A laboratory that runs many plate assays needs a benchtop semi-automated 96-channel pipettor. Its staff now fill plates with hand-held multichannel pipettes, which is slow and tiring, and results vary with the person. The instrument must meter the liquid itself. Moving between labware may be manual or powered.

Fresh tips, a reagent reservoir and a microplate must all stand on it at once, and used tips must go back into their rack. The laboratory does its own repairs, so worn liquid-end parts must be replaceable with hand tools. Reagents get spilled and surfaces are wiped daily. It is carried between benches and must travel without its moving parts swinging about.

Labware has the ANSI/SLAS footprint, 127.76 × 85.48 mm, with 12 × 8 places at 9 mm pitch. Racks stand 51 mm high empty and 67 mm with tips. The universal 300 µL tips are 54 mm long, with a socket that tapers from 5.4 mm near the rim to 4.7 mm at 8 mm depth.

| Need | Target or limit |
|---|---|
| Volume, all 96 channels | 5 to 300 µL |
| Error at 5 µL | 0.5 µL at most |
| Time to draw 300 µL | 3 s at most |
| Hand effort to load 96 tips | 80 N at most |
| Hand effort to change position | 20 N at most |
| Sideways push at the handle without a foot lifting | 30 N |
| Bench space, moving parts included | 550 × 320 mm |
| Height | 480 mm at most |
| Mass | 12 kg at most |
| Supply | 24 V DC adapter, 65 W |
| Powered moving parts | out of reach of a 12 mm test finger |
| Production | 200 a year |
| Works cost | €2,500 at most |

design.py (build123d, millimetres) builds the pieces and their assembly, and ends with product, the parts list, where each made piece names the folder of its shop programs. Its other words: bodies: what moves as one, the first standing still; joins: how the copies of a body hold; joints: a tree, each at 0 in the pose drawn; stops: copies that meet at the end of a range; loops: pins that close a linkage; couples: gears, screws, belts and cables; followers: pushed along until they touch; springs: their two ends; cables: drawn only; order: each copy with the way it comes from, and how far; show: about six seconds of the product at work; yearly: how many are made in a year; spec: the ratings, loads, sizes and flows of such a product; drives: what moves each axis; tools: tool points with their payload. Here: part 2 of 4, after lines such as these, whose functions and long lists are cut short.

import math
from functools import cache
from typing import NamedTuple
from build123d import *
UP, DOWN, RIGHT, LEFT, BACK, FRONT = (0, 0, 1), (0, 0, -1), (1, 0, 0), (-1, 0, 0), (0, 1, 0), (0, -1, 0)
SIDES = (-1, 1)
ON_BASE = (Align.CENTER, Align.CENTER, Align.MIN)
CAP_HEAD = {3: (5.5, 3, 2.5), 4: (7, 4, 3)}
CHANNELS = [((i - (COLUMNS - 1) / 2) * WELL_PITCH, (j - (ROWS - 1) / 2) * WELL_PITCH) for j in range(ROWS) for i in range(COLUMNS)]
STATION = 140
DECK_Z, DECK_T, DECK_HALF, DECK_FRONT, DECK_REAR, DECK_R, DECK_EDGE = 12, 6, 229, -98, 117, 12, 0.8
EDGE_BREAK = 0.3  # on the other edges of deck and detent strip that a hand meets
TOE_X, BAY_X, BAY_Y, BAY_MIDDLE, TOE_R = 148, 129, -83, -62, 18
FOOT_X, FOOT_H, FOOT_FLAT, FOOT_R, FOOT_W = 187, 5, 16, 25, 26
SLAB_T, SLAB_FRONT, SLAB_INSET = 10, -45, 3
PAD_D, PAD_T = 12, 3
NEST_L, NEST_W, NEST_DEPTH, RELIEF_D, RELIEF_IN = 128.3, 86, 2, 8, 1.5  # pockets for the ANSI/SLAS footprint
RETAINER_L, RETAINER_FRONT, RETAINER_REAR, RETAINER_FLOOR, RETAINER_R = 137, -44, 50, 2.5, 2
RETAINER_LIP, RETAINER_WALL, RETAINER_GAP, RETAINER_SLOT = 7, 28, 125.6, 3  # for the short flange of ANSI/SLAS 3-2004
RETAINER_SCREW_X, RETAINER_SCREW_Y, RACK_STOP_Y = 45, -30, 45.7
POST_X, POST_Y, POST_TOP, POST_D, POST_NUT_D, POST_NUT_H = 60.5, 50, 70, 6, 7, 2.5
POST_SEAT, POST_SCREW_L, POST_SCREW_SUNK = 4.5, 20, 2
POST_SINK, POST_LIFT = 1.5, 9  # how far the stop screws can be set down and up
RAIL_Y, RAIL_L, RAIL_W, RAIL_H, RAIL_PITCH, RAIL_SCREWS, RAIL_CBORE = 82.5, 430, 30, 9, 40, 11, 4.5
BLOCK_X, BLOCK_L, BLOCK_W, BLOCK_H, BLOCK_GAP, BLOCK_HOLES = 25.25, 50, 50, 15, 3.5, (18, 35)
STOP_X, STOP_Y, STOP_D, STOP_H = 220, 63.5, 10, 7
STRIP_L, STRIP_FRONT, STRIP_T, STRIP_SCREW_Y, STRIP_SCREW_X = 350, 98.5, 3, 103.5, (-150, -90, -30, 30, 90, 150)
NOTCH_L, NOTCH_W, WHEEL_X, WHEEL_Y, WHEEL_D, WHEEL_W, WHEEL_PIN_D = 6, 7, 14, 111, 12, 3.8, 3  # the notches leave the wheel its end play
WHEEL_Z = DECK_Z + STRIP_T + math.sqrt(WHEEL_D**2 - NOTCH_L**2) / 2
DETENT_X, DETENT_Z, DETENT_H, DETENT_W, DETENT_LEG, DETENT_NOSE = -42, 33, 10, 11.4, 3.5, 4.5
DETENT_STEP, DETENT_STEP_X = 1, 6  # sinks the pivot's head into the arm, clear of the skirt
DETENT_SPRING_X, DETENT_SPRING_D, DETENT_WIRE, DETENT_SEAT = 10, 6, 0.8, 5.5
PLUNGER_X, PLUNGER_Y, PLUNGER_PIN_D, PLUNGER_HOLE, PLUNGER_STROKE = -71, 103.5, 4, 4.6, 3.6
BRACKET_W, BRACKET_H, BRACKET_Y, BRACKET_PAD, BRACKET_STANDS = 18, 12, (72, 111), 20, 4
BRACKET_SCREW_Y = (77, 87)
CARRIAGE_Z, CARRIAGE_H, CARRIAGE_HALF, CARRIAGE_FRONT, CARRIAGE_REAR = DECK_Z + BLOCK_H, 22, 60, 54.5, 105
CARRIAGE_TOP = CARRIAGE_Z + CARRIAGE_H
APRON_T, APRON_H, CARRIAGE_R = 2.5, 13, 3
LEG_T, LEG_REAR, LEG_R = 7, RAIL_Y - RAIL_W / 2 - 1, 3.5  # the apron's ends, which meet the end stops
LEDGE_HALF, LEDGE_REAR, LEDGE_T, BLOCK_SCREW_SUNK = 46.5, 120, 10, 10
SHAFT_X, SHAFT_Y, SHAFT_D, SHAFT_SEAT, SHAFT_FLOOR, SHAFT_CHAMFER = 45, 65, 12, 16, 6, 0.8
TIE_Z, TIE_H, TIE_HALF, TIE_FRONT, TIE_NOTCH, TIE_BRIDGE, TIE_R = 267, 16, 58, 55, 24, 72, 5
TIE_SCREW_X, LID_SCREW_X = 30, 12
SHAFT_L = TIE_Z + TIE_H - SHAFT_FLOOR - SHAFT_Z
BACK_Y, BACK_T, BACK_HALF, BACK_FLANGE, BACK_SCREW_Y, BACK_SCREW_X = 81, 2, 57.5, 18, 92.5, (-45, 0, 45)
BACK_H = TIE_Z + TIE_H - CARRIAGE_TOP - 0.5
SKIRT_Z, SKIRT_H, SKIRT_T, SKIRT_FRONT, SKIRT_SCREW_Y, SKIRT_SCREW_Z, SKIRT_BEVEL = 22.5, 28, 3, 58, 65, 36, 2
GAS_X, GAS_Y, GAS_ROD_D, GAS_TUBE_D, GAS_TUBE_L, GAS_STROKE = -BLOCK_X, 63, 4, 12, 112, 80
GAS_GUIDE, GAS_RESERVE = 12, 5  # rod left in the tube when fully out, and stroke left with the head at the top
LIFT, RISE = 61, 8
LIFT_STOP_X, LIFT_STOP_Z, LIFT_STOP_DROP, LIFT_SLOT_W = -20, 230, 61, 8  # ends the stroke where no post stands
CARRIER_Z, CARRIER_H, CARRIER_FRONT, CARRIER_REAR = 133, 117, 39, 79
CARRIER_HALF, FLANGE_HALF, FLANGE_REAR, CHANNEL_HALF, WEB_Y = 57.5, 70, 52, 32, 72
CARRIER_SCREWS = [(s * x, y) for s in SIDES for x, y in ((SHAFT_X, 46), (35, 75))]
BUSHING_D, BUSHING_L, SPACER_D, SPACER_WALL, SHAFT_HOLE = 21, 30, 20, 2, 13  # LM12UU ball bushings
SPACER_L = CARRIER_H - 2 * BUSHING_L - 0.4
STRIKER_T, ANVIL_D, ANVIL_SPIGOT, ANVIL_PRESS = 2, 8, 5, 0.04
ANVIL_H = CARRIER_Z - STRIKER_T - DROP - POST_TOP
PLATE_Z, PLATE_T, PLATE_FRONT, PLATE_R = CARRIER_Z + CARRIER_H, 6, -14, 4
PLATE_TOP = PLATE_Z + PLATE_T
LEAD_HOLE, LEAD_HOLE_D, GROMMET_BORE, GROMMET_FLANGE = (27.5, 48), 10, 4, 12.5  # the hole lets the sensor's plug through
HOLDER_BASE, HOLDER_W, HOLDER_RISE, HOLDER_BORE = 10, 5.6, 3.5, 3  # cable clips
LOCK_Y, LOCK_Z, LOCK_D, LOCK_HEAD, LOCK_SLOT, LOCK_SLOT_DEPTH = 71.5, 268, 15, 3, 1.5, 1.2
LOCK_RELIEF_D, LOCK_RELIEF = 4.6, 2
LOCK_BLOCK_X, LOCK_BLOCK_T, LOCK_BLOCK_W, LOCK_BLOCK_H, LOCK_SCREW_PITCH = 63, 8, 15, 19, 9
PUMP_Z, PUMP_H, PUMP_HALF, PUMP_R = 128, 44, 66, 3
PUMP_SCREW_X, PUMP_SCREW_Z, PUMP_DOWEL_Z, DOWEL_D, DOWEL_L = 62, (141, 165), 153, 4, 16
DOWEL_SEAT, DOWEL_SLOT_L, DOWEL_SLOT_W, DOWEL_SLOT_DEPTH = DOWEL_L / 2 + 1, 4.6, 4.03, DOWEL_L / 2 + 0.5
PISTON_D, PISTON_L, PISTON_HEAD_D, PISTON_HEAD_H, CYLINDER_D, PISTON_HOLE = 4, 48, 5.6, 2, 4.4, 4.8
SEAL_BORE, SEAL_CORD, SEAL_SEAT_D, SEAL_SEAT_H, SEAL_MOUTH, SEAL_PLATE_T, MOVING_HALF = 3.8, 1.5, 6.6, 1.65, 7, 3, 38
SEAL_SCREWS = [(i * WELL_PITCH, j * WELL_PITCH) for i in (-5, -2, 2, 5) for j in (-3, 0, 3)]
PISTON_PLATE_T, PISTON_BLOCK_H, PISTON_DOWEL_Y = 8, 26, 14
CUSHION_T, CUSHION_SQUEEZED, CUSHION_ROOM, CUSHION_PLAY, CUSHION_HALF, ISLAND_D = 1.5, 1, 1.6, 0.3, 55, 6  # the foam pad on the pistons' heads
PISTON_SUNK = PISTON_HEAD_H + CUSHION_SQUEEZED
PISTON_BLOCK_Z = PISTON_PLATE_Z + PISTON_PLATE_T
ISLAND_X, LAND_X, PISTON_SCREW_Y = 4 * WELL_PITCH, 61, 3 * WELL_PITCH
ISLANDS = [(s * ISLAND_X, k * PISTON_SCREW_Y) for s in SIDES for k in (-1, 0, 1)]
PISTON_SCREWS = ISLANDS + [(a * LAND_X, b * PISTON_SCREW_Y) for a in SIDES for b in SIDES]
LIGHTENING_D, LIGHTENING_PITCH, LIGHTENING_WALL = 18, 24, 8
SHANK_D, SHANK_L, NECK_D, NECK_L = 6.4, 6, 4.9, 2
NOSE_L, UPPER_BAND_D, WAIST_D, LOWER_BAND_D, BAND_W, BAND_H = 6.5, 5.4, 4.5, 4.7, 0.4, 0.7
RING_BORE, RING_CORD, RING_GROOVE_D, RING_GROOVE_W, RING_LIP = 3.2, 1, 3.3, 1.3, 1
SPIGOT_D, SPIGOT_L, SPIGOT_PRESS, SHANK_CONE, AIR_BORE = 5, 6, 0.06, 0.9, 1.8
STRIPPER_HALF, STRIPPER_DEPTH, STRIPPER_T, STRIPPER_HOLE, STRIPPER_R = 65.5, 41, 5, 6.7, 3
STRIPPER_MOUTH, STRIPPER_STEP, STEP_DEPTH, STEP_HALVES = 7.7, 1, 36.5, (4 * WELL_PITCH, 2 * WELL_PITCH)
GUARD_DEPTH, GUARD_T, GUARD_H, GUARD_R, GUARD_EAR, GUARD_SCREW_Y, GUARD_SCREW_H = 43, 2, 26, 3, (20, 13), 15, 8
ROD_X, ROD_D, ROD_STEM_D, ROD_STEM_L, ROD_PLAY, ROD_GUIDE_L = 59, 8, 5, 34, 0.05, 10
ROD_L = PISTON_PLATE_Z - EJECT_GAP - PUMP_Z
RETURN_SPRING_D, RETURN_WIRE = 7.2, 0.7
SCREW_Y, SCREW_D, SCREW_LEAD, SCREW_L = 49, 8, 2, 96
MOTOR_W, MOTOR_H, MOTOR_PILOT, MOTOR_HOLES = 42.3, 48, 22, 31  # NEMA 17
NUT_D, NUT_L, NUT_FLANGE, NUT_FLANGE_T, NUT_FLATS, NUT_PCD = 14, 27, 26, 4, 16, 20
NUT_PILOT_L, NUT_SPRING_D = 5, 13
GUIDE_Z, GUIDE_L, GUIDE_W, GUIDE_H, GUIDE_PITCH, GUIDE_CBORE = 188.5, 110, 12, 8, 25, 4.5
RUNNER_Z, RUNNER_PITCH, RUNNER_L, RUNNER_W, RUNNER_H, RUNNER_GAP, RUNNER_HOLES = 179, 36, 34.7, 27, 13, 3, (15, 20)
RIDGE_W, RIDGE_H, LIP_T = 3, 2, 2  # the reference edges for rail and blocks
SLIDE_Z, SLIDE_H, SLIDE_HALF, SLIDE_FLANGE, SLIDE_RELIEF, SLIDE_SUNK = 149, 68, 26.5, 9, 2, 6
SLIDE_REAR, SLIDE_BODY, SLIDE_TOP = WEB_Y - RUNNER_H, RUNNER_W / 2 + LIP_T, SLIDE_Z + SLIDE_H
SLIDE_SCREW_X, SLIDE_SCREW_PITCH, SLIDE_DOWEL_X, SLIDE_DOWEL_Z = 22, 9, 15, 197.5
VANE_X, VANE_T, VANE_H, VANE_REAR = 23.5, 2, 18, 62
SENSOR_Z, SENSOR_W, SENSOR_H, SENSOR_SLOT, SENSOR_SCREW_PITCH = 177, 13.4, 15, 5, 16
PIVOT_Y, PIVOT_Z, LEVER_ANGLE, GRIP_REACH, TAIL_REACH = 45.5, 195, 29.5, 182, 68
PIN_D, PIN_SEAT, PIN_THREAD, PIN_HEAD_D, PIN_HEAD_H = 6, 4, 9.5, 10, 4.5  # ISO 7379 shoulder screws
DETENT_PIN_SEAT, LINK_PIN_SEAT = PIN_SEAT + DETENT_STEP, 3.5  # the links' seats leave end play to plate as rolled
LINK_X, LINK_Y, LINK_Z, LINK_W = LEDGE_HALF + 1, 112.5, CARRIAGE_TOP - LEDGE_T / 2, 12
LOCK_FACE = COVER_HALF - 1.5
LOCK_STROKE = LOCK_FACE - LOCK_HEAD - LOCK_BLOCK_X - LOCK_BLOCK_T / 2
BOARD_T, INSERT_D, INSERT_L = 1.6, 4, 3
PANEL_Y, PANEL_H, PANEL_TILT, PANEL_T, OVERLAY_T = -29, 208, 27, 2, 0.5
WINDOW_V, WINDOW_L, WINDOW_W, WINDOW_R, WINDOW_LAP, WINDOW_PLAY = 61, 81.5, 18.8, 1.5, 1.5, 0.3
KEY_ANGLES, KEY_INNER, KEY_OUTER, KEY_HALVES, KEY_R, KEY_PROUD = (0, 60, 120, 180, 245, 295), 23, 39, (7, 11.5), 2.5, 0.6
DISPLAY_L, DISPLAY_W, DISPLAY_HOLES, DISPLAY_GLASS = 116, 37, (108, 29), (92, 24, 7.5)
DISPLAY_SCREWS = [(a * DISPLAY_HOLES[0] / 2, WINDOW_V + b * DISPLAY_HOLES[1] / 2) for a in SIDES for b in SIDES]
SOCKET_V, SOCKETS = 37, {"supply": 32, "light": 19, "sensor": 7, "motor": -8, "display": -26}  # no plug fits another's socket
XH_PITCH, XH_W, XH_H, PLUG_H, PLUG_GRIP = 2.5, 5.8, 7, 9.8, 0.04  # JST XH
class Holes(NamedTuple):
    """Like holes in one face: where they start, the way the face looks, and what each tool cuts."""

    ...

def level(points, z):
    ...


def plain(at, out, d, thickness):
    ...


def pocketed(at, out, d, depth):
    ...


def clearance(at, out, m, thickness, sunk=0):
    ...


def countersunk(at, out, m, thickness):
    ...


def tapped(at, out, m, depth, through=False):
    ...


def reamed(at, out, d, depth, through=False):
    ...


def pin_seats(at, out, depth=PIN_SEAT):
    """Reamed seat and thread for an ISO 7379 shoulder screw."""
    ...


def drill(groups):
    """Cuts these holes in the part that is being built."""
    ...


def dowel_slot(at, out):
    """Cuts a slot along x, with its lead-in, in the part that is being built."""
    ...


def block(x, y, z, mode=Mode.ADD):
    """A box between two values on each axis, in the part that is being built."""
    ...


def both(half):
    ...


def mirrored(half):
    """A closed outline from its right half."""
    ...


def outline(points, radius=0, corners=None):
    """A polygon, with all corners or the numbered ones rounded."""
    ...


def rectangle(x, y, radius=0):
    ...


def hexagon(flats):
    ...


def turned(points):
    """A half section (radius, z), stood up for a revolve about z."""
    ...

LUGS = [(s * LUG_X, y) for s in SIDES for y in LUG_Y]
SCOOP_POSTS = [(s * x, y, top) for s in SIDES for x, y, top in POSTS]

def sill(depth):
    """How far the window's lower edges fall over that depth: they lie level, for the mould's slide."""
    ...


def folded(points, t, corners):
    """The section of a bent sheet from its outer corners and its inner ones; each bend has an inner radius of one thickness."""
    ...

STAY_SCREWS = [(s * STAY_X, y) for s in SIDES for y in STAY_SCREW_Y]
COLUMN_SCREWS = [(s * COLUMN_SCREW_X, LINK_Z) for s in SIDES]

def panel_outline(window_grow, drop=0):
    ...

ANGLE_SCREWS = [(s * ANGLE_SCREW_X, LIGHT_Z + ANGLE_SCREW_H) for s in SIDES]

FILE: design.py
# ---------------------------------------------------------------- deck: its top face is z = 0

RAIL_HOLES = [((k - (RAIL_SCREWS - 1) / 2) * RAIL_PITCH, RAIL_Y) for k in range(RAIL_SCREWS)]
STOPS = [(s * STOP_X, STOP_Y) for s in SIDES]
DEPTH_POSTS = [(POST_X + x, POST_Y) for x in (0, STATION)]
STRIP_SCREWS = [(x, STRIP_SCREW_Y) for x in STRIP_SCREW_X]
RETAINER_SCREWS = [(s * RETAINER_SCREW_X, RETAINER_SCREW_Y) for s in SIDES]
RACK_STOPS = [(s * RETAINER_SCREW_X, RACK_STOP_Y) for s in SIDES]
FEET = [(s * FOOT_X, DECK_FRONT + FOOT_W / 2) for s in SIDES]
SLAB_R = DECK_R - SLAB_INSET
SLAB_PADS = [(s * (DECK_HALF - DECK_R), y) for s in SIDES for y in (SLAB_FRONT + SLAB_R, DECK_REAR - DECK_R)]
PADS = FEET + SLAB_PADS
RELIEFS = [(x + a * (NEST_L / 2 - RELIEF_IN), b * (NEST_W / 2 - RELIEF_IN)) for x in (0, STATION) for a in SIDES for b in SIDES]
FOOT_RUN = 2 * math.sqrt(FOOT_R**2 - (FOOT_R - FOOT_H / 2) ** 2)


def drained(points, m, depth):
    """Tapped so deep into the deck and drilled on through it, so that no spill stands in the thread."""
    return tapped(level(points, 0), UP, m, depth)._replace(depth=SLAB_T, through=True)


DECK_HOLES = [drained(RAIL_HOLES + STOPS, 4, 9), drained(STRIP_SCREWS + [(x - STATION, y) for x, y in RETAINER_SCREWS + RACK_STOPS], 3, 7),
              clearance(level(DEPTH_POSTS, 0), UP, 3, SLAB_T), reamed(level(DEPTH_POSTS, 0), UP, POST_D, POST_SEAT),
              pocketed(level(DEPTH_POSTS, -SLAB_T), DOWN, 6.5, POST_SCREW_SUNK), pocketed(level(RELIEFS, 0), UP, RELIEF_D, NEST_DEPTH),
              *(pocketed(level(points, -t), DOWN, PAD_D + 0.5, t + PAD_T - DECK_Z) for points, t in ((FEET, DECK_T + FOOT_H), (SLAB_PADS, SLAB_T)))]


def deck_outline():
    with BuildSketch() as deck:
        with BuildLine():
            ThreePointArc((-BAY_X, BAY_Y), (0, BAY_MIDDLE), (BAY_X, BAY_Y))
            Polyline(*mirrored([(BAY_X, BAY_Y), (TOE_X, DECK_FRONT), (DECK_HALF, DECK_FRONT), (DECK_HALF, DECK_REAR)]))
        make_face()
        fillet([v for v in deck.vertices() if abs(v.X) <= TOE_X + 0.1], TOE_R)
        fillet([v for v in deck.vertices() if abs(v.X) > DECK_HALF - 0.1], DECK_R)
    return deck.sketch


def slab_outline():
    return rectangle(both(DECK_HALF - SLAB_INSET), (SLAB_FRONT, DECK_REAR - SLAB_INSET), SLAB_R)


def nest_outline(x):
    return rectangle((x - NEST_L / 2, x + NEST_L / 2), both(NEST_W / 2), RELIEF_D / 2 - 0.5)


def nest_rim(x):
    """With the reliefs in its corners."""
    nest = nest_outline(x)
    with BuildSketch() as rim:
        add(nest)
        with Locations(*[p for p in RELIEFS if abs(p[0] - x) < NEST_L / 2]):
            Circle(RELIEF_D / 2)
    return rim.sketch


def foot_profile():
    """A foot from the front: a flat sole that runs out into the plate in two arcs a side."""
    with BuildSketch() as foot:
        with BuildLine():
            sole = Line((0, -FOOT_H), (FOOT_FLAT / 2, -FOOT_H))
            rise = TangentArc(sole @ 1, ((FOOT_FLAT + FOOT_RUN) / 2, -FOOT_H / 2), tangent=sole % 1)
            run = TangentArc(rise @ 1, (FOOT_FLAT / 2 + FOOT_RUN, 0), tangent=rise % 1)
            Polyline(run @ 1, (FOOT_FLAT / 2 + FOOT_RUN, 1), (0, 1), sole @ 0)
        make_face()
        mirror(about=Plane.YZ)
    return foot.sketch


def make_deck():
    with BuildPart() as deck:
        extrude(deck_outline(), -DECK_T)
        chamfer(deck.faces().sort_by(Axis.Z)[-1].edges(), DECK_EDGE)
        chamfer(deck.faces().sort_by(Axis.Z)[0].edges(), EDGE_BREAK)
        extrude(slab_outline(), SLAB_T, dir=DOWN)
        chamfer(deck.faces().sort_by(Axis.Z)[0].edges(), EDGE_BREAK)
        for x, y in FEET:
            extrude(Plane((x, y, -DECK_T), RIGHT, FRONT) * foot_profile(), FOOT_W / 2, both=True)
        for x in (0, STATION):
            extrude(nest_rim(x), -NEST_DEPTH, mode=Mode.SUBTRACT)
        chamfer([e for rim in deck.faces().sort_by(Axis.Z)[-1].inner_wires() for e in rim.edges()], EDGE_BREAK)
        drill(DECK_HOLES)
    return deck.part


RETAINER_HOLES = [countersunk(level(RETAINER_SCREWS, RETAINER_FLOOR), UP, 3, RETAINER_FLOOR), clearance(level(RACK_STOPS, RETAINER_FLOOR), UP, 3, RETAINER_FLOOR)]


def retainer_outline():
    return rectangle(both(RETAINER_L / 2), (RETAINER_FRONT, RETAINER_REAR), RETAINER_R)


def make_rack_retainer():
    """The rack's ANSI/SLAS flange slides in under a low lip and a tall wall, which hold it down as the tips lift."""
    length = (RETAINER_FRONT, RETAINER_REAR)
    with BuildPart() as retainer:
        extrude(retainer_outline(), RETAINER_WALL)
        block((-RETAINER_L, RETAINER_GAP / 2), length, (RETAINER_LIP, RETAINER_WALL), Mode.SUBTRACT)
        block(both(RETAINER_GAP / 2), length, (RETAINER_FLOOR, RETAINER_LIP), Mode.SUBTRACT)
        block(both(NEST_L / 2), length, (RETAINER_FLOOR, RETAINER_FLOOR + RETAINER_SLOT), Mode.SUBTRACT)
        drill(RETAINER_HOLES)
    return retainer.part


STRIP_HOLES = [countersunk(level(STRIP_SCREWS, STRIP_T), UP, 3, STRIP_T), plain([(PLUNGER_X, PLUNGER_Y, STRIP_T)], UP, PLUNGER_HOLE, STRIP_T)]


def strip_outline():
    plate = rectangle(both(STRIP_L / 2), (STRIP_FRONT, DECK_REAR), 2)
    with BuildSketch() as strip:
        add(plate)
        with Locations((WHEEL_X, WHEEL_Y)), GridLocations(STATION, 0, 3, 1):
            RectangleRounded(NOTCH_L, NOTCH_W, 0.4, mode=Mode.SUBTRACT)
    return strip.sketch


def make_detent_strip():
    with BuildPart() as strip:
        extrude(strip_outline(), STRIP_T)
        chamfer([e for face in strip.faces().filter_by(Axis.Z) for e in face.outer_wire().edges()], EDGE_BREAK)
        drill(STRIP_HOLES)
    return strip.part


POST_Z, POST_END = DECK_Z - POST_SEAT, POST_TOP - CAP_HEAD[4][1] - POST_SINK - POST_NUT_H
POST_L = POST_END - POST_Z
POST_HOLES = [tapped([(0, 0, 0)], DOWN, 3, 6), tapped([(0, 0, POST_L)], UP, 4, POST_SCREW_L - POST_NUT_H + 1.5)]


def make_depth_post():
    """Stands in a reamed seat; the screw in its top stops the head, and a nut locks that screw."""
    r = POST_D / 2
    with BuildPart() as post:
        revolve(turned([(0, 0), (r - 0.3, 0), (r, 1), (r, POST_L - 0.2), (r - 0.2, POST_L), (0, POST_L)]))
        drill(POST_HOLES)
    return post.part


def make_post_nut():
    """A knurled ring, flush with the screw's knurled head, so that both are set by hand."""
    with BuildPart() as nut:
        Cylinder(POST_NUT_D / 2, POST_NUT_H, align=ON_BASE)
        drill([tapped([(0, 0, POST_NUT_H)], UP, 4, POST_NUT_H, True)])
    return nut.part


# ---------------------------------------------------------------- carriage and column

SHAFTS = [(s * SHAFT_X, SHAFT_Y) for s in SIDES]
BLOCK_PATTERN = [(a * BLOCK_HOLES[0] / 2, b * BLOCK_HOLES[1] / 2) for a in SIDES for b in SIDES]
BLOCK_SCREWS = [(s * BLOCK_X + x, RAIL_Y + y) for s in SIDES for x, y in BLOCK_PATTERN]
BACK_SCREWS = [(x, BACK_SCREW_Y) for x in BACK_SCREW_X]
LID_SCREWS = [(s * LID_SCREW_X, (TIE_BRIDGE + BACK_Y) / 2) for s in SIDES]
CARRIAGE_HOLES = [clearance(level(BLOCK_SCREWS, CARRIAGE_H), UP, 4, CARRIAGE_H, BLOCK_SCREW_SUNK),
                  reamed(level(SHAFTS, CARRIAGE_H), UP, SHAFT_D, SHAFT_SEAT),
                  tapped(level(BACK_SCREWS + [(GAS_X, GAS_Y)], CARRIAGE_H), UP, 4, 8),
                  countersunk(level(SHAFTS, 0), DOWN, 5, SHAFT_FLOOR),
                  pocketed([(DETENT_SPRING_X, WHEEL_Y, CARRIAGE_H - LEDGE_T)], DOWN, DETENT_SPRING_D + 0.6, DETENT_SEAT),
                  *pin_seats([(DETENT_X, CARRIAGE_REAR, DETENT_Z - CARRIAGE_Z)], BACK, DETENT_PIN_SEAT),
                  *(h for s in SIDES for h in pin_seats([(s * LEDGE_HALF, LINK_Y, LINK_Z - CARRIAGE_Z)], (s, 0, 0), LINK_PIN_SEAT)),
                  *(tapped([(s * CARRIAGE_HALF, SKIRT_SCREW_Y, SKIRT_SCREW_Z - CARRIAGE_Z)], (s, 0, 0), 3, 6) for s in SIDES),
                  tapped([(x, LEDGE_REAR, z - CARRIAGE_Z) for x, z in COLUMN_SCREWS], BACK, 3, 7),
                  tapped([(-CARRIAGE_HALF, y, BRACKET_H / 2) for y in BRACKET_SCREW_Y], LEFT, 4, 8.5)]


def carriage_outline():
    half = [(CARRIAGE_HALF, CARRIAGE_FRONT), (CARRIAGE_HALF, CARRIAGE_REAR), (LEDGE_HALF, CARRIAGE_REAR), (LEDGE_HALF, LEDGE_REAR)]
    return outline(mirrored(half))


def apron_outline(radius=LEG_R, over=0):
    """From below: a wall in front of the blocks, with a leg at each end that reaches back to the rail."""
    inner, outer = CARRIAGE_HALF - LEG_T, CARRIAGE_HALF + over
    return outline(mirrored([(inner, CARRIAGE_FRONT + APRON_T), (inner, LEG_REAR), (outer, LEG_REAR), (outer, CARRIAGE_FRONT - over)]), radius, corners=(0, 7))


def make_carriage():
    """z = 0 lies on the blocks. The apron keeps splashes off the rail, and its legs meet the end stops with the blocks still on the rail."""
    with BuildPart() as carriage:
        extrude(carriage_outline(), CARRIAGE_H)
        block(both(CARRIAGE_HALF), (CARRIAGE_REAR, LEDGE_REAR), (0, CARRIAGE_H - LEDGE_T), Mode.SUBTRACT)
        extrude(apron_outline(), APRON_H, dir=DOWN)
        fillet(carriage.edges().filter_by(Axis.Z).group_by(Axis.Y)[0], CARRIAGE_R)
        drill(CARRIAGE_HOLES)
    return carriage.part


SHAFT_HOLES = [tapped([(0, 0, z)], out, 5, 12) for z, out in ((0, DOWN), (SHAFT_L, UP))]


def make_shaft():
    """Hardened and ground h6 shafting, left uncoated so that it keeps its size in the bushings."""
    with BuildPart() as shaft:
        Cylinder(SHAFT_D / 2, SHAFT_L, align=ON_BASE)
        chamfer(shaft.edges().filter_by(GeomType.CIRCLE), SHAFT_CHAMFER)
        drill(SHAFT_HOLES)
    return shaft.part


TIE_SCREWS = [(s * TIE_SCREW_X, BACK_Y, TIE_H / 2) for s in SIDES]
TIE_HOLES = [reamed(level(SHAFTS, 0), DOWN, SHAFT_D, TIE_H - SHAFT_FLOOR), countersunk(level(SHAFTS, TIE_H), UP, 5, SHAFT_FLOOR),
             tapped(level(LID_SCREWS, TIE_H), UP, 3, 7.5), tapped(TIE_SCREWS, BACK, 4, 8),
             pocketed([(TIE_HALF, LOCK_Y, LOCK_Z + RISE - TIE_Z)], RIGHT, 6.5, LOCK_STROKE + 0.5)]


def tie_outline():
    """The notch lets the motor pass."""
    half = [(TIE_NOTCH, TIE_BRIDGE), (TIE_NOTCH, TIE_FRONT), (TIE_HALF, TIE_FRONT), (TIE_HALF, BACK_Y)]
    return outline(mirrored(half), TIE_R, corners=(0, 1, 2, 5, 6, 7))


def make_top_tie():
    with BuildPart() as tie:
        extrude(tie_outline(), TIE_H)
        drill(TIE_HOLES)
    return tie.part


def lift_slot():
    """Seen from the front, above the plate's foot. The head of the lift's stop screw lands on its lower end."""
    low, high = LIFT_STOP_Z - LIFT_STOP_DROP - CAP_HEAD[4][0] / 2, LIFT_STOP_Z + RISE + LIFT_SLOT_W
    with BuildSketch() as slot:
        with Locations((LIFT_STOP_X, (low + high) / 2 - CARRIAGE_TOP)):
            SlotOverall(high - low, LIFT_SLOT_W, rotation=90)
    return slot.sketch


def make_column_plate():
    """Its front face is y = 0, its flange stands on z = 0."""
    with BuildPart() as plate:
        extrude(Plane.YZ * folded([[(BACK_FLANGE, k), (k, k), (k, BACK_H)] for k in (0, BACK_T)], BACK_T, (1,)), BACK_HALF, both=True)
        extrude(Plane.XZ * lift_slot(), BACK_T, both=True, mode=Mode.SUBTRACT)
        drill([clearance([(x, y - BACK_Y, BACK_T) for x, y in BACK_SCREWS], UP, 4, BACK_T),
               clearance([(x, 0, TIE_Z + z - CARRIAGE_TOP) for x, _, z in TIE_SCREWS], FRONT, 4, BACK_T)])
    return plate.part


WHEEL_AT = (WHEEL_X - DETENT_X, WHEEL_Z - DETENT_Z)
DETENT_HOLES = [reamed([(0, 0, 0)], FRONT, PIN_D, DETENT_W, True),
                reamed([(WHEEL_AT[0], DETENT_W - DETENT_LEG, WHEEL_AT[1])], FRONT, WHEEL_PIN_D, DETENT_LEG, True),
                pocketed([(DETENT_SPRING_X - DETENT_X, WHEEL_Y - CARRIAGE_REAR - 0.3, DETENT_H / 2 - 1)], UP, DETENT_SPRING_D + 0.6, DETENT_SEAT)]


def detent_outline():
    """Side view of the arm about its pivot: a leg down to the wheel, on a bar so long that the notch holds nearly alike both ways."""
    (x, z), h, nose = WHEEL_AT, DETENT_H / 2, DETENT_NOSE
    with BuildSketch() as arm:
        with BuildLine():
            ThreePointArc((0, h), (-h, 0), (0, -h))
            Polyline((0, -h), (x - nose, -h), (x - nose, z))
            ThreePointArc((x - nose, z), (x, z - nose), (x + nose, z))
            Polyline((x + nose, z), (x + nose, h - 1), (3 * h, h - 1), (0, h))
        make_face()
        fillet(arm.vertices().sort_by_distance((x - nose, -h))[0], 3.5)
    return arm.sketch


def make_detent_arm():
    with BuildPart() as arm:
        extrude(Plane.XZ * detent_outline(), DETENT_W, dir=BACK)
        block((0, 2 * WHEEL_AT[0]), (0, DETENT_W - DETENT_LEG), (2 * WHEEL_AT[1], -DETENT_H / 2), Mode.SUBTRACT)
        block((-DETENT_H, DETENT_STEP_X), (DETENT_W - DETENT_STEP, DETENT_W), both(DETENT_H), Mode.SUBTRACT)
        drill(DETENT_HOLES)
    return arm.part


def make_detent_wheel():
    with BuildPart() as wheel:
        Cylinder(WHEEL_D / 2, WHEEL_W, align=ON_BASE)
        drill([plain([(0, 0, WHEEL_W)], UP, WHEEL_PIN_D + 0.1, WHEEL_W)])
    return wheel.part


WHEEL_PIN_L, WHEEL_PIN_HEAD, WHEEL_PIN_PRESS = WHEEL_W + 0.3 + DETENT_LEG, (5.5, 1), 0.03


def make_wheel_pin():
    r, (d, h) = (WHEEL_PIN_D + WHEEL_PIN_PRESS) / 2, WHEEL_PIN_HEAD
    with BuildPart() as pin:
        revolve(turned([(0, h), (d / 2, h), (d / 2, 0), (r, 0), (r, 0.5 - WHEEL_PIN_L), (r - 0.3, -WHEEL_PIN_L), (0, -WHEEL_PIN_L)]))
    return pin.part


BRACKET_HOLES = [clearance([(-BRACKET_W, y, BRACKET_H / 2) for y in BRACKET_SCREW_Y], LEFT, 4, BRACKET_W),
                 tapped([(PLUNGER_X + CARRIAGE_HALF, PLUNGER_Y, BRACKET_H)], UP, 8, BRACKET_H, True)]


def bracket_outline():
    (front, rear), pad = BRACKET_Y, BRACKET_Y[0] + BRACKET_PAD
    return outline([(0, front), (0, pad), (-BRACKET_STANDS, pad + BRACKET_STANDS), (-BRACKET_STANDS, rear), (-BRACKET_W, rear), (-BRACKET_W, front)], 4, corners=(2, 3, 4))


def make_lock_bracket():
    """x = 0 lies against the carriage's left side."""
    with BuildPart() as bracket:
        extrude(bracket_outline(), BRACKET_H)
        drill(BRACKET_HOLES)
    return bracket.part


def spring(d, wire, length):
    with BuildPart() as coil:
        Cylinder(d / 2, length, align=ON_BASE)
        Cylinder(d / 2 - wire, length, align=ON_BASE, mode=Mode.SUBTRACT)
    return coil.part


DETENT_SPRING_Z = DETENT_Z + DETENT_H / 2 - 1 - DETENT_SEAT
DETENT_SPRING_L = CARRIAGE_TOP - LEDGE_T + DETENT_SEAT - DETENT_SPRING_Z
RETURN_SPRING_L = ROD_STEM_L - ROD_GUIDE_L


def make_detent_spring():
    return spring(DETENT_SPRING_D, DETENT_WIRE, DETENT_SPRING_L)


def make_return_spring():
    return spring(RETURN_SPRING_D, RETURN_WIRE, RETURN_SPRING_L)


# ---------------------------------------------------------------- head carrier

GUIDE_SCREWS = [GUIDE_Z + k * GUIDE_PITCH for k in range(-2, 3)]
RIDGE_X = (-GUIDE_W / 2 - RIDGE_W, -GUIDE_W / 2)
SENSOR_SCREWS = [SENSOR_Z + s * SENSOR_SCREW_PITCH / 2 for s in SIDES]
PUMP_SCREWS = [(s * PUMP_SCREW_X, z) for s in SIDES for z in PUMP_SCREW_Z]
PUMP_DOWELS = [(s * PUMP_SCREW_X, PUMP_DOWEL_Z) for s in SIDES]
CARRIER_SEAT, CARRIER_SLOT = [(x, CARRIER_FRONT, z - CARRIER_Z) for x, z in PUMP_DOWELS]
CARRIER_HOLES = [reamed(level(SHAFTS, CARRIER_H), UP, BUSHING_D, CARRIER_H, True),
                 tapped(level(CARRIER_SCREWS, CARRIER_H), UP, 4, 11.5), tapped(level(CARRIER_SCREWS, 0), DOWN, 4, 8),
                 tapped([(0, CARRIER_REAR, z - CARRIER_Z) for z in GUIDE_SCREWS] + [(VANE_X, CARRIER_REAR, z - CARRIER_Z) for z in SENSOR_SCREWS], BACK, 3, CARRIER_REAR - WEB_Y, True),
                 tapped([(LIFT_STOP_X, CARRIER_REAR, LIFT_STOP_Z - CARRIER_Z)], BACK, 4, CARRIER_REAR - WEB_Y, True),
                 clearance([(x, CARRIER_FRONT, z - CARRIER_Z) for x, z in PUMP_SCREWS], FRONT, 4, FLANGE_REAR - CARRIER_FRONT),
                 reamed([CARRIER_SEAT], FRONT, DOWEL_D, DOWEL_SEAT),
                 *(h for s in SIDES for h in pin_seats([(s * FLANGE_HALF, PIVOT_Y, PIVOT_Z - CARRIER_Z)], (s, 0, 0)))]


def carrier_section(radius=0):
    half = [(CHANNEL_HALF, WEB_Y), (CHANNEL_HALF, CARRIER_FRONT), (FLANGE_HALF, CARRIER_FRONT), (FLANGE_HALF, FLANGE_REAR),
            (CARRIER_HALF, FLANGE_REAR), (CARRIER_HALF, CARRIER_REAR)]
    return outline(mirrored(half), radius)


def make_carrier():
    """The guide rail lies against the ridge, which is cut with the pump's face and its dowels' hole and slot."""
    with BuildPart() as carrier:
        extrude(carrier_section(), CARRIER_H)
        block(RIDGE_X, (WEB_Y - RIDGE_H, WEB_Y), (0, CARRIER_H))
        drill(CARRIER_HOLES)
        dowel_slot(CARRIER_SLOT, FRONT)
    return carrier.part


def make_bushing_spacer():
    with BuildPart() as spacer:
        Cylinder(SPACER_D / 2, SPACER_L, align=ON_BASE)
        Cylinder(SPACER_D / 2 - SPACER_WALL, SPACER_L, align=ON_BASE, mode=Mode.SUBTRACT)
    return spacer.part


STRIKER_HOLES = [plain(level([*SHAFTS, (GAS_X, GAS_Y)], STRIKER_T), UP, SHAFT_HOLE, STRIKER_T), clearance(level(CARRIER_SCREWS, STRIKER_T), UP, 4, STRIKER_T),
                 Holes([(POST_X, POST_Y, STRIKER_T)], UP, ANVIL_SPIGOT - 0.3, STRIKER_T, True, ream=(ANVIL_SPIGOT, STRIKER_T))]


def striker_outline():
    return rectangle(both(FLANGE_HALF), (CARRIER_FRONT, CARRIER_REAR), 2)


def make_striker_plate():
    """Keeps the lower bushings in, shuts slide and lead screw off from below, and carries the pin that lands on the depth posts."""
    with BuildPart() as plate:
        extrude(striker_outline(), STRIKER_T)
        drill(STRIKER_HOLES)
    return plate.part


def make_striker_pin():
    r, spigot, top = ANVIL_D / 2, (ANVIL_SPIGOT + ANVIL_PRESS) / 2, STRIKER_T - 0.1
    with BuildPart() as pin:
        revolve(turned([(0, -ANVIL_H), (r - 0.5, -ANVIL_H), (r, 0.5 - ANVIL_H), (r, 0), (spigot, 0), (spigot, top - 0.3), (spigot - 0.3, top), (0, top)]))
    return pin.part


MOTOR_PATTERN = [(a * MOTOR_HOLES / 2, b * MOTOR_HOLES / 2) for a in SIDES for b in SIDES]
MOTOR_SCREWS = [(x, SCREW_Y + y) for x, y in MOTOR_PATTERN]

LOCK_SCREWS = [(LOCK_BLOCK_X, LOCK_Y + s * LOCK_SCREW_PITCH / 2) for s in SIDES]
MOTOR_SCREW_SUNK = 3.2
PLATE_HOLES = [reamed([(0, SCREW_Y, PLATE_T)], UP, MOTOR_PILOT, PLATE_T, True), plain(level(SHAFTS, PLATE_T), UP, SHAFT_HOLE, PLATE_T),
               countersunk(level(CARRIER_SCREWS, PLATE_T), UP, 4, PLATE_T), clearance([(GAS_X, GAS_Y, PLATE_T)], UP, 4, PLATE_T),
               tapped(level(LUGS + STAY_SCREWS + [p[:2] for p in SCOOP_POSTS], PLATE_T), UP, 4, PLATE_T, True),
               clearance(level(LOCK_SCREWS, PLATE_T), UP, 3, PLATE_T), plain(level([LEAD_HOLE], PLATE_T), UP, LEAD_HOLE_D, PLATE_T),
               clearance(level(MOTOR_SCREWS, 0), DOWN, 3, PLATE_T, MOTOR_SCREW_SUNK)]


def plate_outline():
    return rectangle(both(FLANGE_HALF), (PLATE_FRONT, CARRIER_REAR + 0.5), PLATE_R)


def make_head_plate():
    """Keeps the upper bushings in, and carries motor, gas spring and covers."""
    with BuildPart() as plate:
        extrude(plate_outline(), PLATE_T)
        drill(PLATE_HOLES)
    return plate.part


LOCK_BLOCK_HOLES = [tapped([(LOCK_BLOCK_T / 2, 0, LOCK_Z - PLATE_TOP)], RIGHT, 6, LOCK_BLOCK_T, True),
                    tapped([(0, y - LOCK_Y, 0) for _, y in LOCK_SCREWS], DOWN, 3, 7),
                    tapped([(0, 0, LOCK_BLOCK_H)], UP, 3, PLATE_TOP + LOCK_BLOCK_H - LOCK_Z - 1, True)]
LOCK_L = LOCK_FACE - LOCK_HEAD - TIE_HALF - 0.5


def make_lock_block():
    with BuildPart() as lock:
        Box(LOCK_BLOCK_T, LOCK_BLOCK_W, LOCK_BLOCK_H, align=ON_BASE)
        drill(LOCK_BLOCK_HOLES)
    return lock.part


def make_lock_screw():
    """Flush in the cover's side; turned in with a coin, it enters the top tie and holds the head up for transport."""
    r, neck = LOCK_D / 2, LOCK_RELIEF_D / 2
    with BuildPart() as screw:
        revolve(turned([(0, LOCK_HEAD), (r, LOCK_HEAD), (r, 0), (neck, 0), (neck, -LOCK_RELIEF), (3, -LOCK_RELIEF), (3, 0.7 - LOCK_L), (neck, -LOCK_L), (0, -LOCK_L)]))
        block(both(r), both(LOCK_SLOT / 2), (LOCK_HEAD - LOCK_SLOT_DEPTH, LOCK_HEAD), Mode.SUBTRACT)
    return screw.part


# ---------------------------------------------------------------- pump

RODS = [(s * ROD_X, 0) for s in SIDES]
GUARD_SCREWS = [(s, y) for s in SIDES for y in both(GUARD_SCREW_Y)]
CYLINDERS = Holes(level(CHANNELS, PUMP_H), UP, CYLINDER_D, PUMP_H, True, cbore=(SEAL_SEAT_D, SEAL_SEAT_H), sink=SEAL_MOUTH)
PUMP_HOLES = [tapped(level(SEAL_SCREWS, PUMP_H), UP, 3, 8), pocketed(level(RODS, PUMP_H), UP, ROD_D + 0.2, PUMP_H - ROD_GUIDE_L),
              reamed(level(CHANNELS, 0), DOWN, SPIGOT_D, SPIGOT_L + 0.7), reamed(level(RODS, 0), DOWN, ROD_STEM_D, ROD_GUIDE_L, True),
              tapped([(x, CARRIER_FRONT, z - PUMP_Z) for x, z in PUMP_SCREWS], BACK, 4, 13.5),
              tapped([(x, -CARRIER_FRONT, z - PUMP_Z) for x, z in ANGLE_SCREWS], FRONT, 3, 5),
              *(tapped([(s * PUMP_HALF, y, GUARD_SCREW_H)], (s, 0, 0), 3, 5) for s, y in GUARD_SCREWS),
              reamed([(x, CARRIER_FRONT, z - PUMP_Z) for x, z in PUMP_DOWELS], BACK, DOWEL_D, DOWEL_L / 2)]


def make_cylinder_block():
    with BuildPart() as pump:
        Box(2 * PUMP_HALF, 2 * CARRIER_FRONT, PUMP_H, align=ON_BASE)
        drill([CYLINDERS, *PUMP_HOLES])
    return pump.part


def moving_outline():
    return rectangle(both(PUMP_HALF), both(MOVING_HALF), PUMP_R)


SEAL_HOLES = [plain(level(CHANNELS, SEAL_PLATE_T), UP, PISTON_HOLE, SEAL_PLATE_T), plain(level(RODS, SEAL_PLATE_T), UP, ROD_D + 0.5, SEAL_PLATE_T),
              countersunk(level(SEAL_SCREWS, SEAL_PLATE_T), UP, 3, SEAL_PLATE_T)]


def make_seal_plate():
    with BuildPart() as plate:
        extrude(moving_outline(), SEAL_PLATE_T)
        drill(SEAL_HOLES)
    return plate.part


PISTON_DOWELS = [(s * LAND_X, PISTON_DOWEL_Y) for s in SIDES]
PISTON_PLATE_HOLES = [Holes(level(CHANNELS, PISTON_PLATE_T), UP, PISTON_D + 0.2, PISTON_PLATE_T, True, cbore=(PISTON_HEAD_D + 0.4, PISTON_SUNK)),
                      tapped(level(PISTON_SCREWS, PISTON_PLATE_T), UP, 3, PISTON_PLATE_T, True),
                      reamed(level(PISTON_DOWELS, PISTON_PLATE_T), UP, DOWEL_D, PISTON_PLATE_T, True)]


def pad_outline(grow):
    """The field of the pistons' heads, less an island round each inner screw."""
    with BuildSketch() as field:
        Rectangle(2 * (CUSHION_HALF + grow), 2 * (MOVING_HALF + grow))
        with Locations(*ISLANDS):
            Circle(ISLAND_D / 2 - grow, mode=Mode.SUBTRACT)
    return field.sketch


def make_piston_plate():
    """The pistons hang by their heads with a little side float, so that each centres itself in its seal. The block seats on the end lands and islands."""
    with BuildPart() as plate:
        extrude(moving_outline(), PISTON_PLATE_T)
        extrude(Plane.XY.offset(PISTON_PLATE_T) * pad_outline(0), -CUSHION_ROOM, mode=Mode.SUBTRACT)
        drill(PISTON_PLATE_HOLES)
    return plate.part


def make_piston_pad():
    """Firm urethane foam, squeezed by a third over each head: its 6 N keep the head seated against the seal's drag."""
    with BuildPart() as pad:
        extrude(pad_outline(-CUSHION_PLAY), CUSHION_T)
    return pad.part


SLIDE_SCREWS = [(a * SLIDE_SCREW_X, PISTON_BLOCK_Z + PISTON_BLOCK_H / 2 + b * SLIDE_SCREW_PITCH / 2) for a in SIDES for b in SIDES]
SLIDE_DOWELS = [(s * SLIDE_DOWEL_X, SLIDE_DOWEL_Z) for s in SIDES]
PISTON_SCREW_SUNK = 3.2
UNDER_SEAT, UNDER_SLOT = level(PISTON_DOWELS, 0)
REAR_SEAT, REAR_SLOT = [(x, MOVING_HALF, z - PISTON_BLOCK_Z) for x, z in SLIDE_DOWELS]
PISTON_BLOCK_HOLES = [clearance(level(PISTON_SCREWS, PISTON_BLOCK_H), UP, 3, PISTON_BLOCK_H, PISTON_SCREW_SUNK),
                      pocketed([(k * LIGHTENING_PITCH, -MOVING_HALF, PISTON_BLOCK_H / 2) for k in range(-2, 3)], FRONT, LIGHTENING_D, 2 * MOVING_HALF - LIGHTENING_WALL),
                      clearance([(x, MOVING_HALF, z - PISTON_BLOCK_Z) for x, z in SLIDE_SCREWS], BACK, 4, LIGHTENING_WALL),
                      reamed([UNDER_SEAT], DOWN, DOWEL_D, DOWEL_SEAT), reamed([REAR_SEAT], BACK, DOWEL_D, DOWEL_SEAT)]


def make_piston_block():
    with BuildPart() as body:
        Box(2 * PUMP_HALF, 2 * MOVING_HALF, PISTON_BLOCK_H, align=ON_BASE)
        drill(PISTON_BLOCK_HOLES)
        dowel_slot(UNDER_SLOT, DOWN)
        dowel_slot(REAR_SLOT, BACK)
    return body.part


def piston_profile(r=PISTON_D / 2):
    """z = 0 is the underside of the head."""
    head, end = PISTON_HEAD_D / 2, PISTON_HEAD_H - PISTON_L
    return [(0, end), (r - 0.3, end), (r, end + 0.8), (r, 0), (head, 0), (head, PISTON_HEAD_H), (0, PISTON_HEAD_H)]


def make_piston():
    with BuildPart() as piston:
        revolve(turned(piston_profile()))
    return piston.part


FITTING_L = SHANK_L + NECK_L + NOSE_L


def nose_profile():
    """From the end of the nose up: the ring in the lower band seals and holds the tip, the upper band seats and steadies it, and the waist between them stays free."""
    end, low, root, waist, high = -FITTING_L, LOWER_BAND_D / 2, RING_GROOVE_D / 2, WAIST_D / 2, UPPER_BAND_D / 2
    lip, flank = end + RING_LIP, end + RING_LIP + RING_GROOVE_W
    return [(low - 0.5, end), (low, end + BAND_H), (low, lip), (root, lip), (root, flank), (low, flank), (low, flank + BAND_W),
            (waist, flank + 2 * BAND_W), (waist, end + 3.6), (high, end + NOSE_L - BAND_W), (high, end + NOSE_L)]


def make_tip_fitting():
    """z = 0 is the shoulder that bears on the cylinder block. The spigot seals by its press, so a worn fitting is pulled and a new one pushed in;
    the cone under the shank leads the stripper plate back up."""
    spigot, neck, cone = (SPIGOT_D + SPIGOT_PRESS) / 2, -SHANK_L - NECK_L, -SHANK_L - SHANK_CONE
    with BuildPart() as fitting:
        revolve(turned([(0, -FITTING_L), *nose_profile(), (NECK_D / 2, neck), (NECK_D / 2, cone), (UPPER_BAND_D / 2, cone), (SHANK_D / 2, -SHANK_L), (SHANK_D / 2, 0),
                        (spigot, 0), (spigot, SPIGOT_L - 0.6), (spigot - 0.3, SPIGOT_L), (0, SPIGOT_L)]))
        drill([plain([(0, 0, SPIGOT_L)], UP, AIR_BORE, SPIGOT_L + FITTING_L)])
    return fitting.part


STRIPPER_H = STRIPPER_T + STRIPPER_STEP * len(STEP_HALVES)
STRIPPER_HOLES = [Holes(level(CHANNELS, 0), UP, STRIPPER_HOLE, STRIPPER_H, True, sink=STRIPPER_MOUTH), countersunk(level(RODS, -STRIPPER_T), DOWN, 3, STRIPPER_T)]


def stripper_outline():
    return rectangle(both(STRIPPER_HALF), both(STRIPPER_DEPTH), STRIPPER_R)


def make_stripper_plate():
    """Its top is z = 0. The steps underneath strip the middle tips first, a third at a time."""
    with BuildPart() as plate:
        extrude(stripper_outline(), -STRIPPER_T)
        for k, half in enumerate(STEP_HALVES, 1):
            block(both(half), both(STEP_DEPTH), (-STRIPPER_T - k * STRIPPER_STEP, 0))
        drill(STRIPPER_HOLES)
    return plate.part


GUARD_HOLES = [clearance([(s * (PUMP_HALF + GUARD_T), y, GUARD_SCREW_H)], (s, 0, 0), 3, GUARD_T) for s, y in GUARD_SCREWS]


def guard_outline():
    outer = rectangle(both(PUMP_HALF + GUARD_T), both(GUARD_DEPTH + GUARD_T), GUARD_R + GUARD_T)
    inner = rectangle(both(PUMP_HALF), both(GUARD_DEPTH), GUARD_R)
    with BuildSketch() as ring:
        add(outer)
        add(inner, mode=Mode.SUBTRACT)
    return ring.sketch


def make_stripper_guard():
    """z = 0 is the cylinder block's underside; an ear on each side is screwed to the block."""
    width, height = GUARD_EAR
    with BuildPart() as guard:
        extrude(guard_outline(), GUARD_H, dir=DOWN)
        for s in SIDES:
            block((s * PUMP_HALF, s * (PUMP_HALF + GUARD_T)), both(width), (-GUARD_T, height))
        drill(GUARD_HOLES)
    return guard.part


ROD_HOLES = [tapped([(0, 0, 0)], DOWN, 3, 6)]


def make_push_rod():
    stem, r = (ROD_STEM_D - ROD_PLAY) / 2, ROD_D / 2 - 0.1
    with BuildPart() as rod:
        revolve(turned([(0, 0), (stem - 0.3, 0), (stem, 0.3), (stem, ROD_STEM_L), (r, ROD_STEM_L), (r, ROD_L - 0.5), (r - 0.5, ROD_L), (0, ROD_L)]))
        drill(ROD_HOLES)
    return rod.part


RUNNERS = [RUNNER_Z + s * RUNNER_PITCH / 2 for s in SIDES]
RUNNER_PATTERN = [(a * RUNNER_HOLES[0] / 2, b * RUNNER_HOLES[1] / 2) for a in SIDES for b in SIDES]
RUNNER_SCREWS = [(x, middle + z) for middle in RUNNERS for z, x in RUNNER_PATTERN]
NUT_SCREWS = [(s * NUT_PCD / 2, SCREW_Y) for s in SIDES]
VANE = (VANE_X - VANE_T / 2, VANE_X + VANE_T / 2), (SENSOR_Z - SLIDE_Z, SENSOR_Z - SLIDE_Z + VANE_H)
SLIDE_HOLES = [clearance([(x, MOVING_HALF, z - SLIDE_Z) for x, z in RUNNER_SCREWS], FRONT, 3, SLIDE_REAR - MOVING_HALF, SLIDE_SUNK),
               tapped([(x, MOVING_HALF, z - SLIDE_Z) for x, z in SLIDE_SCREWS], FRONT, 4, SLIDE_FLANGE, True),
               reamed([(x, MOVING_HALF, z - SLIDE_Z) for x, z in SLIDE_DOWELS], FRONT, DOWEL_D, DOWEL_L / 2),
               plain([(0, SCREW_Y, SLIDE_H)], UP, SCREW_D + 1, SLIDE_H), reamed([(0, SCREW_Y, SLIDE_H)], UP, NUT_D, NUT_L - NUT_FLANGE_T + 2),
               tapped(level(NUT_SCREWS, SLIDE_H), UP, 3, 7.5)]


def make_drive_slide():
    """Joins nut, guide blocks and piston block. The lip lines it up on both blocks; the vane dips into the home sensor."""
    flange = MOVING_HALF + SLIDE_FLANGE
    with BuildPart() as slide:
        extrude(outline(mirrored([(SLIDE_HALF, MOVING_HALF), (SLIDE_HALF, flange), (SLIDE_BODY, flange), (SLIDE_BODY, SLIDE_REAR)])), SLIDE_H)
        block((-SLIDE_BODY, -RUNNER_W / 2), (SLIDE_REAR, VANE_REAR), (0, SLIDE_H))
        block(VANE[0], (flange, VANE_REAR), VANE[1])
        block(both(SLIDE_HALF), (MOVING_HALF, MOVING_HALF + SLIDE_RELIEF), (0, PISTON_BLOCK_Z - SLIDE_Z), Mode.SUBTRACT)
        drill(SLIDE_HOLES)
    return slide.part


# ---------------------------------------------------------------- bought units, to their catalogue sizes


def rail(length, width, height, holes, m, sunk):
    """A profile rail along x with a ball groove in each flank."""
    with BuildPart() as body:
        Box(length, width, height, align=ON_BASE)
        chamfer(body.edges().filter_by(Axis.X).group_by(Axis.Z)[-1], 0.5)
        with Locations(*[(0, s * (width / 2 + 0.3), height - 2.8) for s in SIDES]):
            Cylinder(1.3, length, rotation=(0, 90, 0), mode=Mode.SUBTRACT)
        drill([clearance([(x, 0, height) for x in holes], UP, m, height, sunk)])
    return body.part


def runner(length, width, height, gap, rail_w, rail_h, pattern, m, thread):
    """The ball block for that rail; z = 0 is the rail's seat."""
    with BuildPart() as body:
        block(both(length / 2), both(width / 2), (gap, height))
        block(both(length / 2), both(rail_w / 2 + 0.05), (0, rail_h + 0.05), Mode.SUBTRACT)
        with Locations(*[(0, s * (rail_w / 2 + 0.3), rail_h - 2.8) for s in SIDES]):
            Cylinder(1.25, length, rotation=(0, 90, 0))
        drill([pocketed(level(pattern, height), UP, m, thread)])
    return body.part


def make_traverse_rail():
    return rail(RAIL_L, RAIL_W, RAIL_H, [x for x, _ in RAIL_HOLES], 4, RAIL_CBORE)


def make_traverse_block():
    return runner(BLOCK_L, BLOCK_W, BLOCK_H, BLOCK_GAP, RAIL_W, RAIL_H, BLOCK_PATTERN, 4, 5.2)


def make_guide_rail():
    return rail(GUIDE_L, GUIDE_W, GUIDE_H, [z - GUIDE_Z for z in GUIDE_SCREWS], 3, GUIDE_CBORE)


def make_guide_block():
    return runner(RUNNER_L, RUNNER_W, RUNNER_H, RUNNER_GAP, GUIDE_W, GUIDE_H, RUNNER_PATTERN, 3, 3.8)


def sleeve(d, bore, length):
    with BuildPart() as body:
        Cylinder(d / 2, length, align=ON_BASE)
        Cylinder(bore / 2, length, align=ON_BASE, mode=Mode.SUBTRACT)
    return body.part


def make_grommet():
    with BuildPart() as grommet:
        add(sleeve(GROMMET_FLANGE, GROMMET_BORE, 1))
        with Locations((0, 0, -PLATE_T)):
            add(sleeve(LEAD_HOLE_D, GROMMET_BORE, PLATE_T))
    return grommet.part


def make_cable_clip():
    """It sticks on z = 0; the lead runs along x."""
    with BuildPart() as clip:
        Box(HOLDER_BASE, HOLDER_BASE, 1, align=ON_BASE)
        Box(HOLDER_W, HOLDER_W, HOLDER_RISE + HOLDER_W / 2, align=ON_BASE)
        block(both(HOLDER_W), both(0.7), (HOLDER_RISE, HOLDER_BASE), Mode.SUBTRACT)
        drill([plain([(HOLDER_W / 2, 0, HOLDER_RISE)], RIGHT, HOLDER_BORE, HOLDER_W)])
    return clip.part


def make_ball_bushing():
    with BuildPart() as bushing:
        add(sleeve(BUSHING_D, SHAFT_D + 0.04, BUSHING_L))
        chamfer(bushing.edges().filter_by(GeomType.CIRCLE), 0.5)
        with Locations((0, 0, 3.5), (0, 0, BUSHING_L - 4.8)):
            add(sleeve(BUSHING_D + 1, BUSHING_D - 1, 1.3), mode=Mode.SUBTRACT)
    return bushing.part


GAS_ROD_L = PLATE_Z + RISE - GAS_TUBE_L - CARRIAGE_TOP + GAS_GUIDE + GAS_RESERVE


def make_gas_rod():
    with BuildPart() as rod:
        with Locations((0, 0, -6)):
            Cylinder(GAS_ROD_D / 2, GAS_ROD_L + 6, align=ON_BASE)
        extrude(hexagon(7), 3)
    return rod.part


def make_gas_tube():
    """z = 0 is its upper end."""
    with BuildPart() as tube:
        with Locations((0, 0, -GAS_TUBE_L)):
            Cylinder(GAS_TUBE_D / 2, GAS_TUBE_L, align=ON_BASE)
        chamfer(tube.edges().filter_by(GeomType.CIRCLE), 0.8)
        drill([pocketed([(0, 0, -GAS_TUBE_L)], DOWN, GAS_ROD_D + 0.06, GAS_STROKE + GAS_GUIDE), pocketed([(0, 0, 0)], UP, 4, 8)])
    return tube.part


def make_motor_stator():
    """z = 0 is the NEMA 17 flange; paired bearings inside take the screw's thrust."""
    with BuildPart() as motor:
        Box(MOTOR_W, MOTOR_W, MOTOR_H, align=ON_BASE)
        chamfer(motor.edges().filter_by(Axis.Z), 4)
        with Locations((0, 0, -2)):
            Cylinder(MOTOR_PILOT / 2 - 0.02, 2, align=ON_BASE)
        block(both(8), (-MOTOR_W / 2 - 6, 0), (MOTOR_H - 10, MOTOR_H - 2))
        with Locations((0, 0, 8)):
            Cylinder(13, MOTOR_H - 16, align=ON_BASE, mode=Mode.SUBTRACT)
        drill([pocketed([(0, 0, -2)], DOWN, SCREW_D + 0.06, MOTOR_H), pocketed(level(MOTOR_PATTERN, 0), DOWN, 3, 4.5)])
    return motor.part


def make_motor_rotor():
    with BuildPart() as rotor:
        with Locations((0, 0, -SCREW_L)):
            Cylinder(SCREW_D / 2, SCREW_L + MOTOR_H - 3, align=ON_BASE)
        chamfer(rotor.edges().filter_by(GeomType.CIRCLE), 1)
        with Locations((0, 0, 8.05)):
            Cylinder(12.8, MOTOR_H - 16.1, align=ON_BASE)
    return rotor.part


def make_lead_nut():
    """z = 0 is the face of the flange that seats. Below the pilot, a spring pushes the second half of the nut along the thread."""
    with BuildPart() as nut:
        with BuildSketch():
            Circle(NUT_FLANGE / 2)
            Rectangle(NUT_FLANGE, NUT_FLATS, mode=Mode.INTERSECT)
        extrude(amount=NUT_FLANGE_T)
        for d, length in ((NUT_D - 0.1, NUT_PILOT_L), (NUT_SPRING_D, NUT_L - NUT_FLANGE_T)):
            Cylinder(d / 2, length, align=(Align.CENTER, Align.CENTER, Align.MAX))
        drill([plain([(0, 0, NUT_FLANGE_T)], UP, SCREW_D, NUT_L), clearance([(x, 0, NUT_FLANGE_T) for x, _ in NUT_SCREWS], UP, 3, NUT_FLANGE_T)])
    return nut.part


def make_home_sensor():
    """z = 0 is its foot; the vane passes along y."""
    with BuildPart() as sensor:
        Box(SENSOR_W, SENSOR_SCREW_PITCH + 8, 3, align=ON_BASE)
        Box(SENSOR_W, 6, SENSOR_H, align=ON_BASE)
        block(both(SENSOR_SLOT / 2), both(3), (6, SENSOR_H), Mode.SUBTRACT)
        drill([clearance([(0, z - SENSOR_Z, 3) for z in SENSOR_SCREWS], UP, 3, 3)])
    return sensor.part


PLUNGER_NOSE, PLUNGER_TOP = 20, 7


def make_plunger_body():
    """z = 0 is the underside of its hexagon."""
    with BuildPart() as body:
        with Locations((0, 0, -PLUNGER_NOSE)):
            Cylinder(4, PLUNGER_NOSE, align=ON_BASE)
        extrude(hexagon(10), PLUNGER_TOP - PLUNGER_STROKE)
        drill([plain([(0, 0, PLUNGER_TOP)], UP, PLUNGER_PIN_D + 0.06, PLUNGER_NOSE + PLUNGER_TOP)])
    return body.part


def make_plunger_pin():
    with BuildPart() as pin:
        with Locations((0, 0, -PLUNGER_NOSE - 3.2)):
            Cylinder(PLUNGER_PIN_D / 2, PLUNGER_NOSE + 3.2 + PLUNGER_TOP, align=ON_BASE)
        with Locations((0, 0, PLUNGER_TOP)):
            Cylinder(3, 5, align=ON_BASE)
        with Locations((0, 0, PLUNGER_TOP + 11)):
            Torus(8, 0.8, rotation=(0, 90, 0))
    return pin.part


def make_keypad():
    """The sealed polyester film of the membrane keypad; it is stuck over the whole panel plate and laps the window."""
    with BuildPart() as film:
        extrude(panel_outline(0, sill(PANEL_T)), OVERLAY_T)
    return film.part


def key_outline():
    inner, outer = KEY_HALVES
    with BuildSketch() as key:
        Circle(KEY_OUTER)
        Circle(KEY_INNER, mode=Mode.SUBTRACT)
        add(outline([(KEY_INNER - 4, 0.6 - inner), (KEY_OUTER + 1, -outer), (KEY_OUTER + 1, outer), (KEY_INNER - 4, inner - 0.6)]), mode=Mode.INTERSECT)
        fillet(key.vertices(), KEY_R)
    return key.sketch


def embossed_key(plan):
    """The keypad's moving part, a pillow over its contact; z = 0 is the film's face."""
    with BuildPart() as key:
        extrude(plan, KEY_PROUD)
        fillet(key.edges().group_by(Axis.Z)[-1], KEY_PROUD - 0.1)
    return key.part


def make_display():
    """z = 0 is the face of its board, in the panel's plane."""
    with BuildPart() as display:
        block(both(DISPLAY_L / 2), (WINDOW_V - DISPLAY_W / 2, WINDOW_V + DISPLAY_W / 2), (-BOARD_T, 0))
        with Locations((0, WINDOW_V, 0)):
            Box(*DISPLAY_GLASS, align=ON_BASE)
        block((SOCKETS["display"] - 7.5, SOCKETS["display"] + 7.5), (WINDOW_V - 3, WINDOW_V + 3), (-BOARD_T - PLUG_H, 0))
        drill([plain(level(DISPLAY_SCREWS, 0), UP, 3.5, BOARD_T)])
    return display.part


ENCODER_H, ENCODER_BUSH, ENCODER_L, ENCODER_FLAT = 6, 11, 20, 1.5


def make_encoder_body():
    with BuildPart() as body:
        Box(12, 12, ENCODER_H, align=ON_BASE)
        Cylinder(3.5, ENCODER_BUSH, align=ON_BASE)
        with Locations((0, 0, 2)):
            Cylinder(3.02, ENCODER_BUSH, align=ON_BASE, mode=Mode.SUBTRACT)
            Cylinder(5, 2, align=ON_BASE, mode=Mode.SUBTRACT)
    return body.part
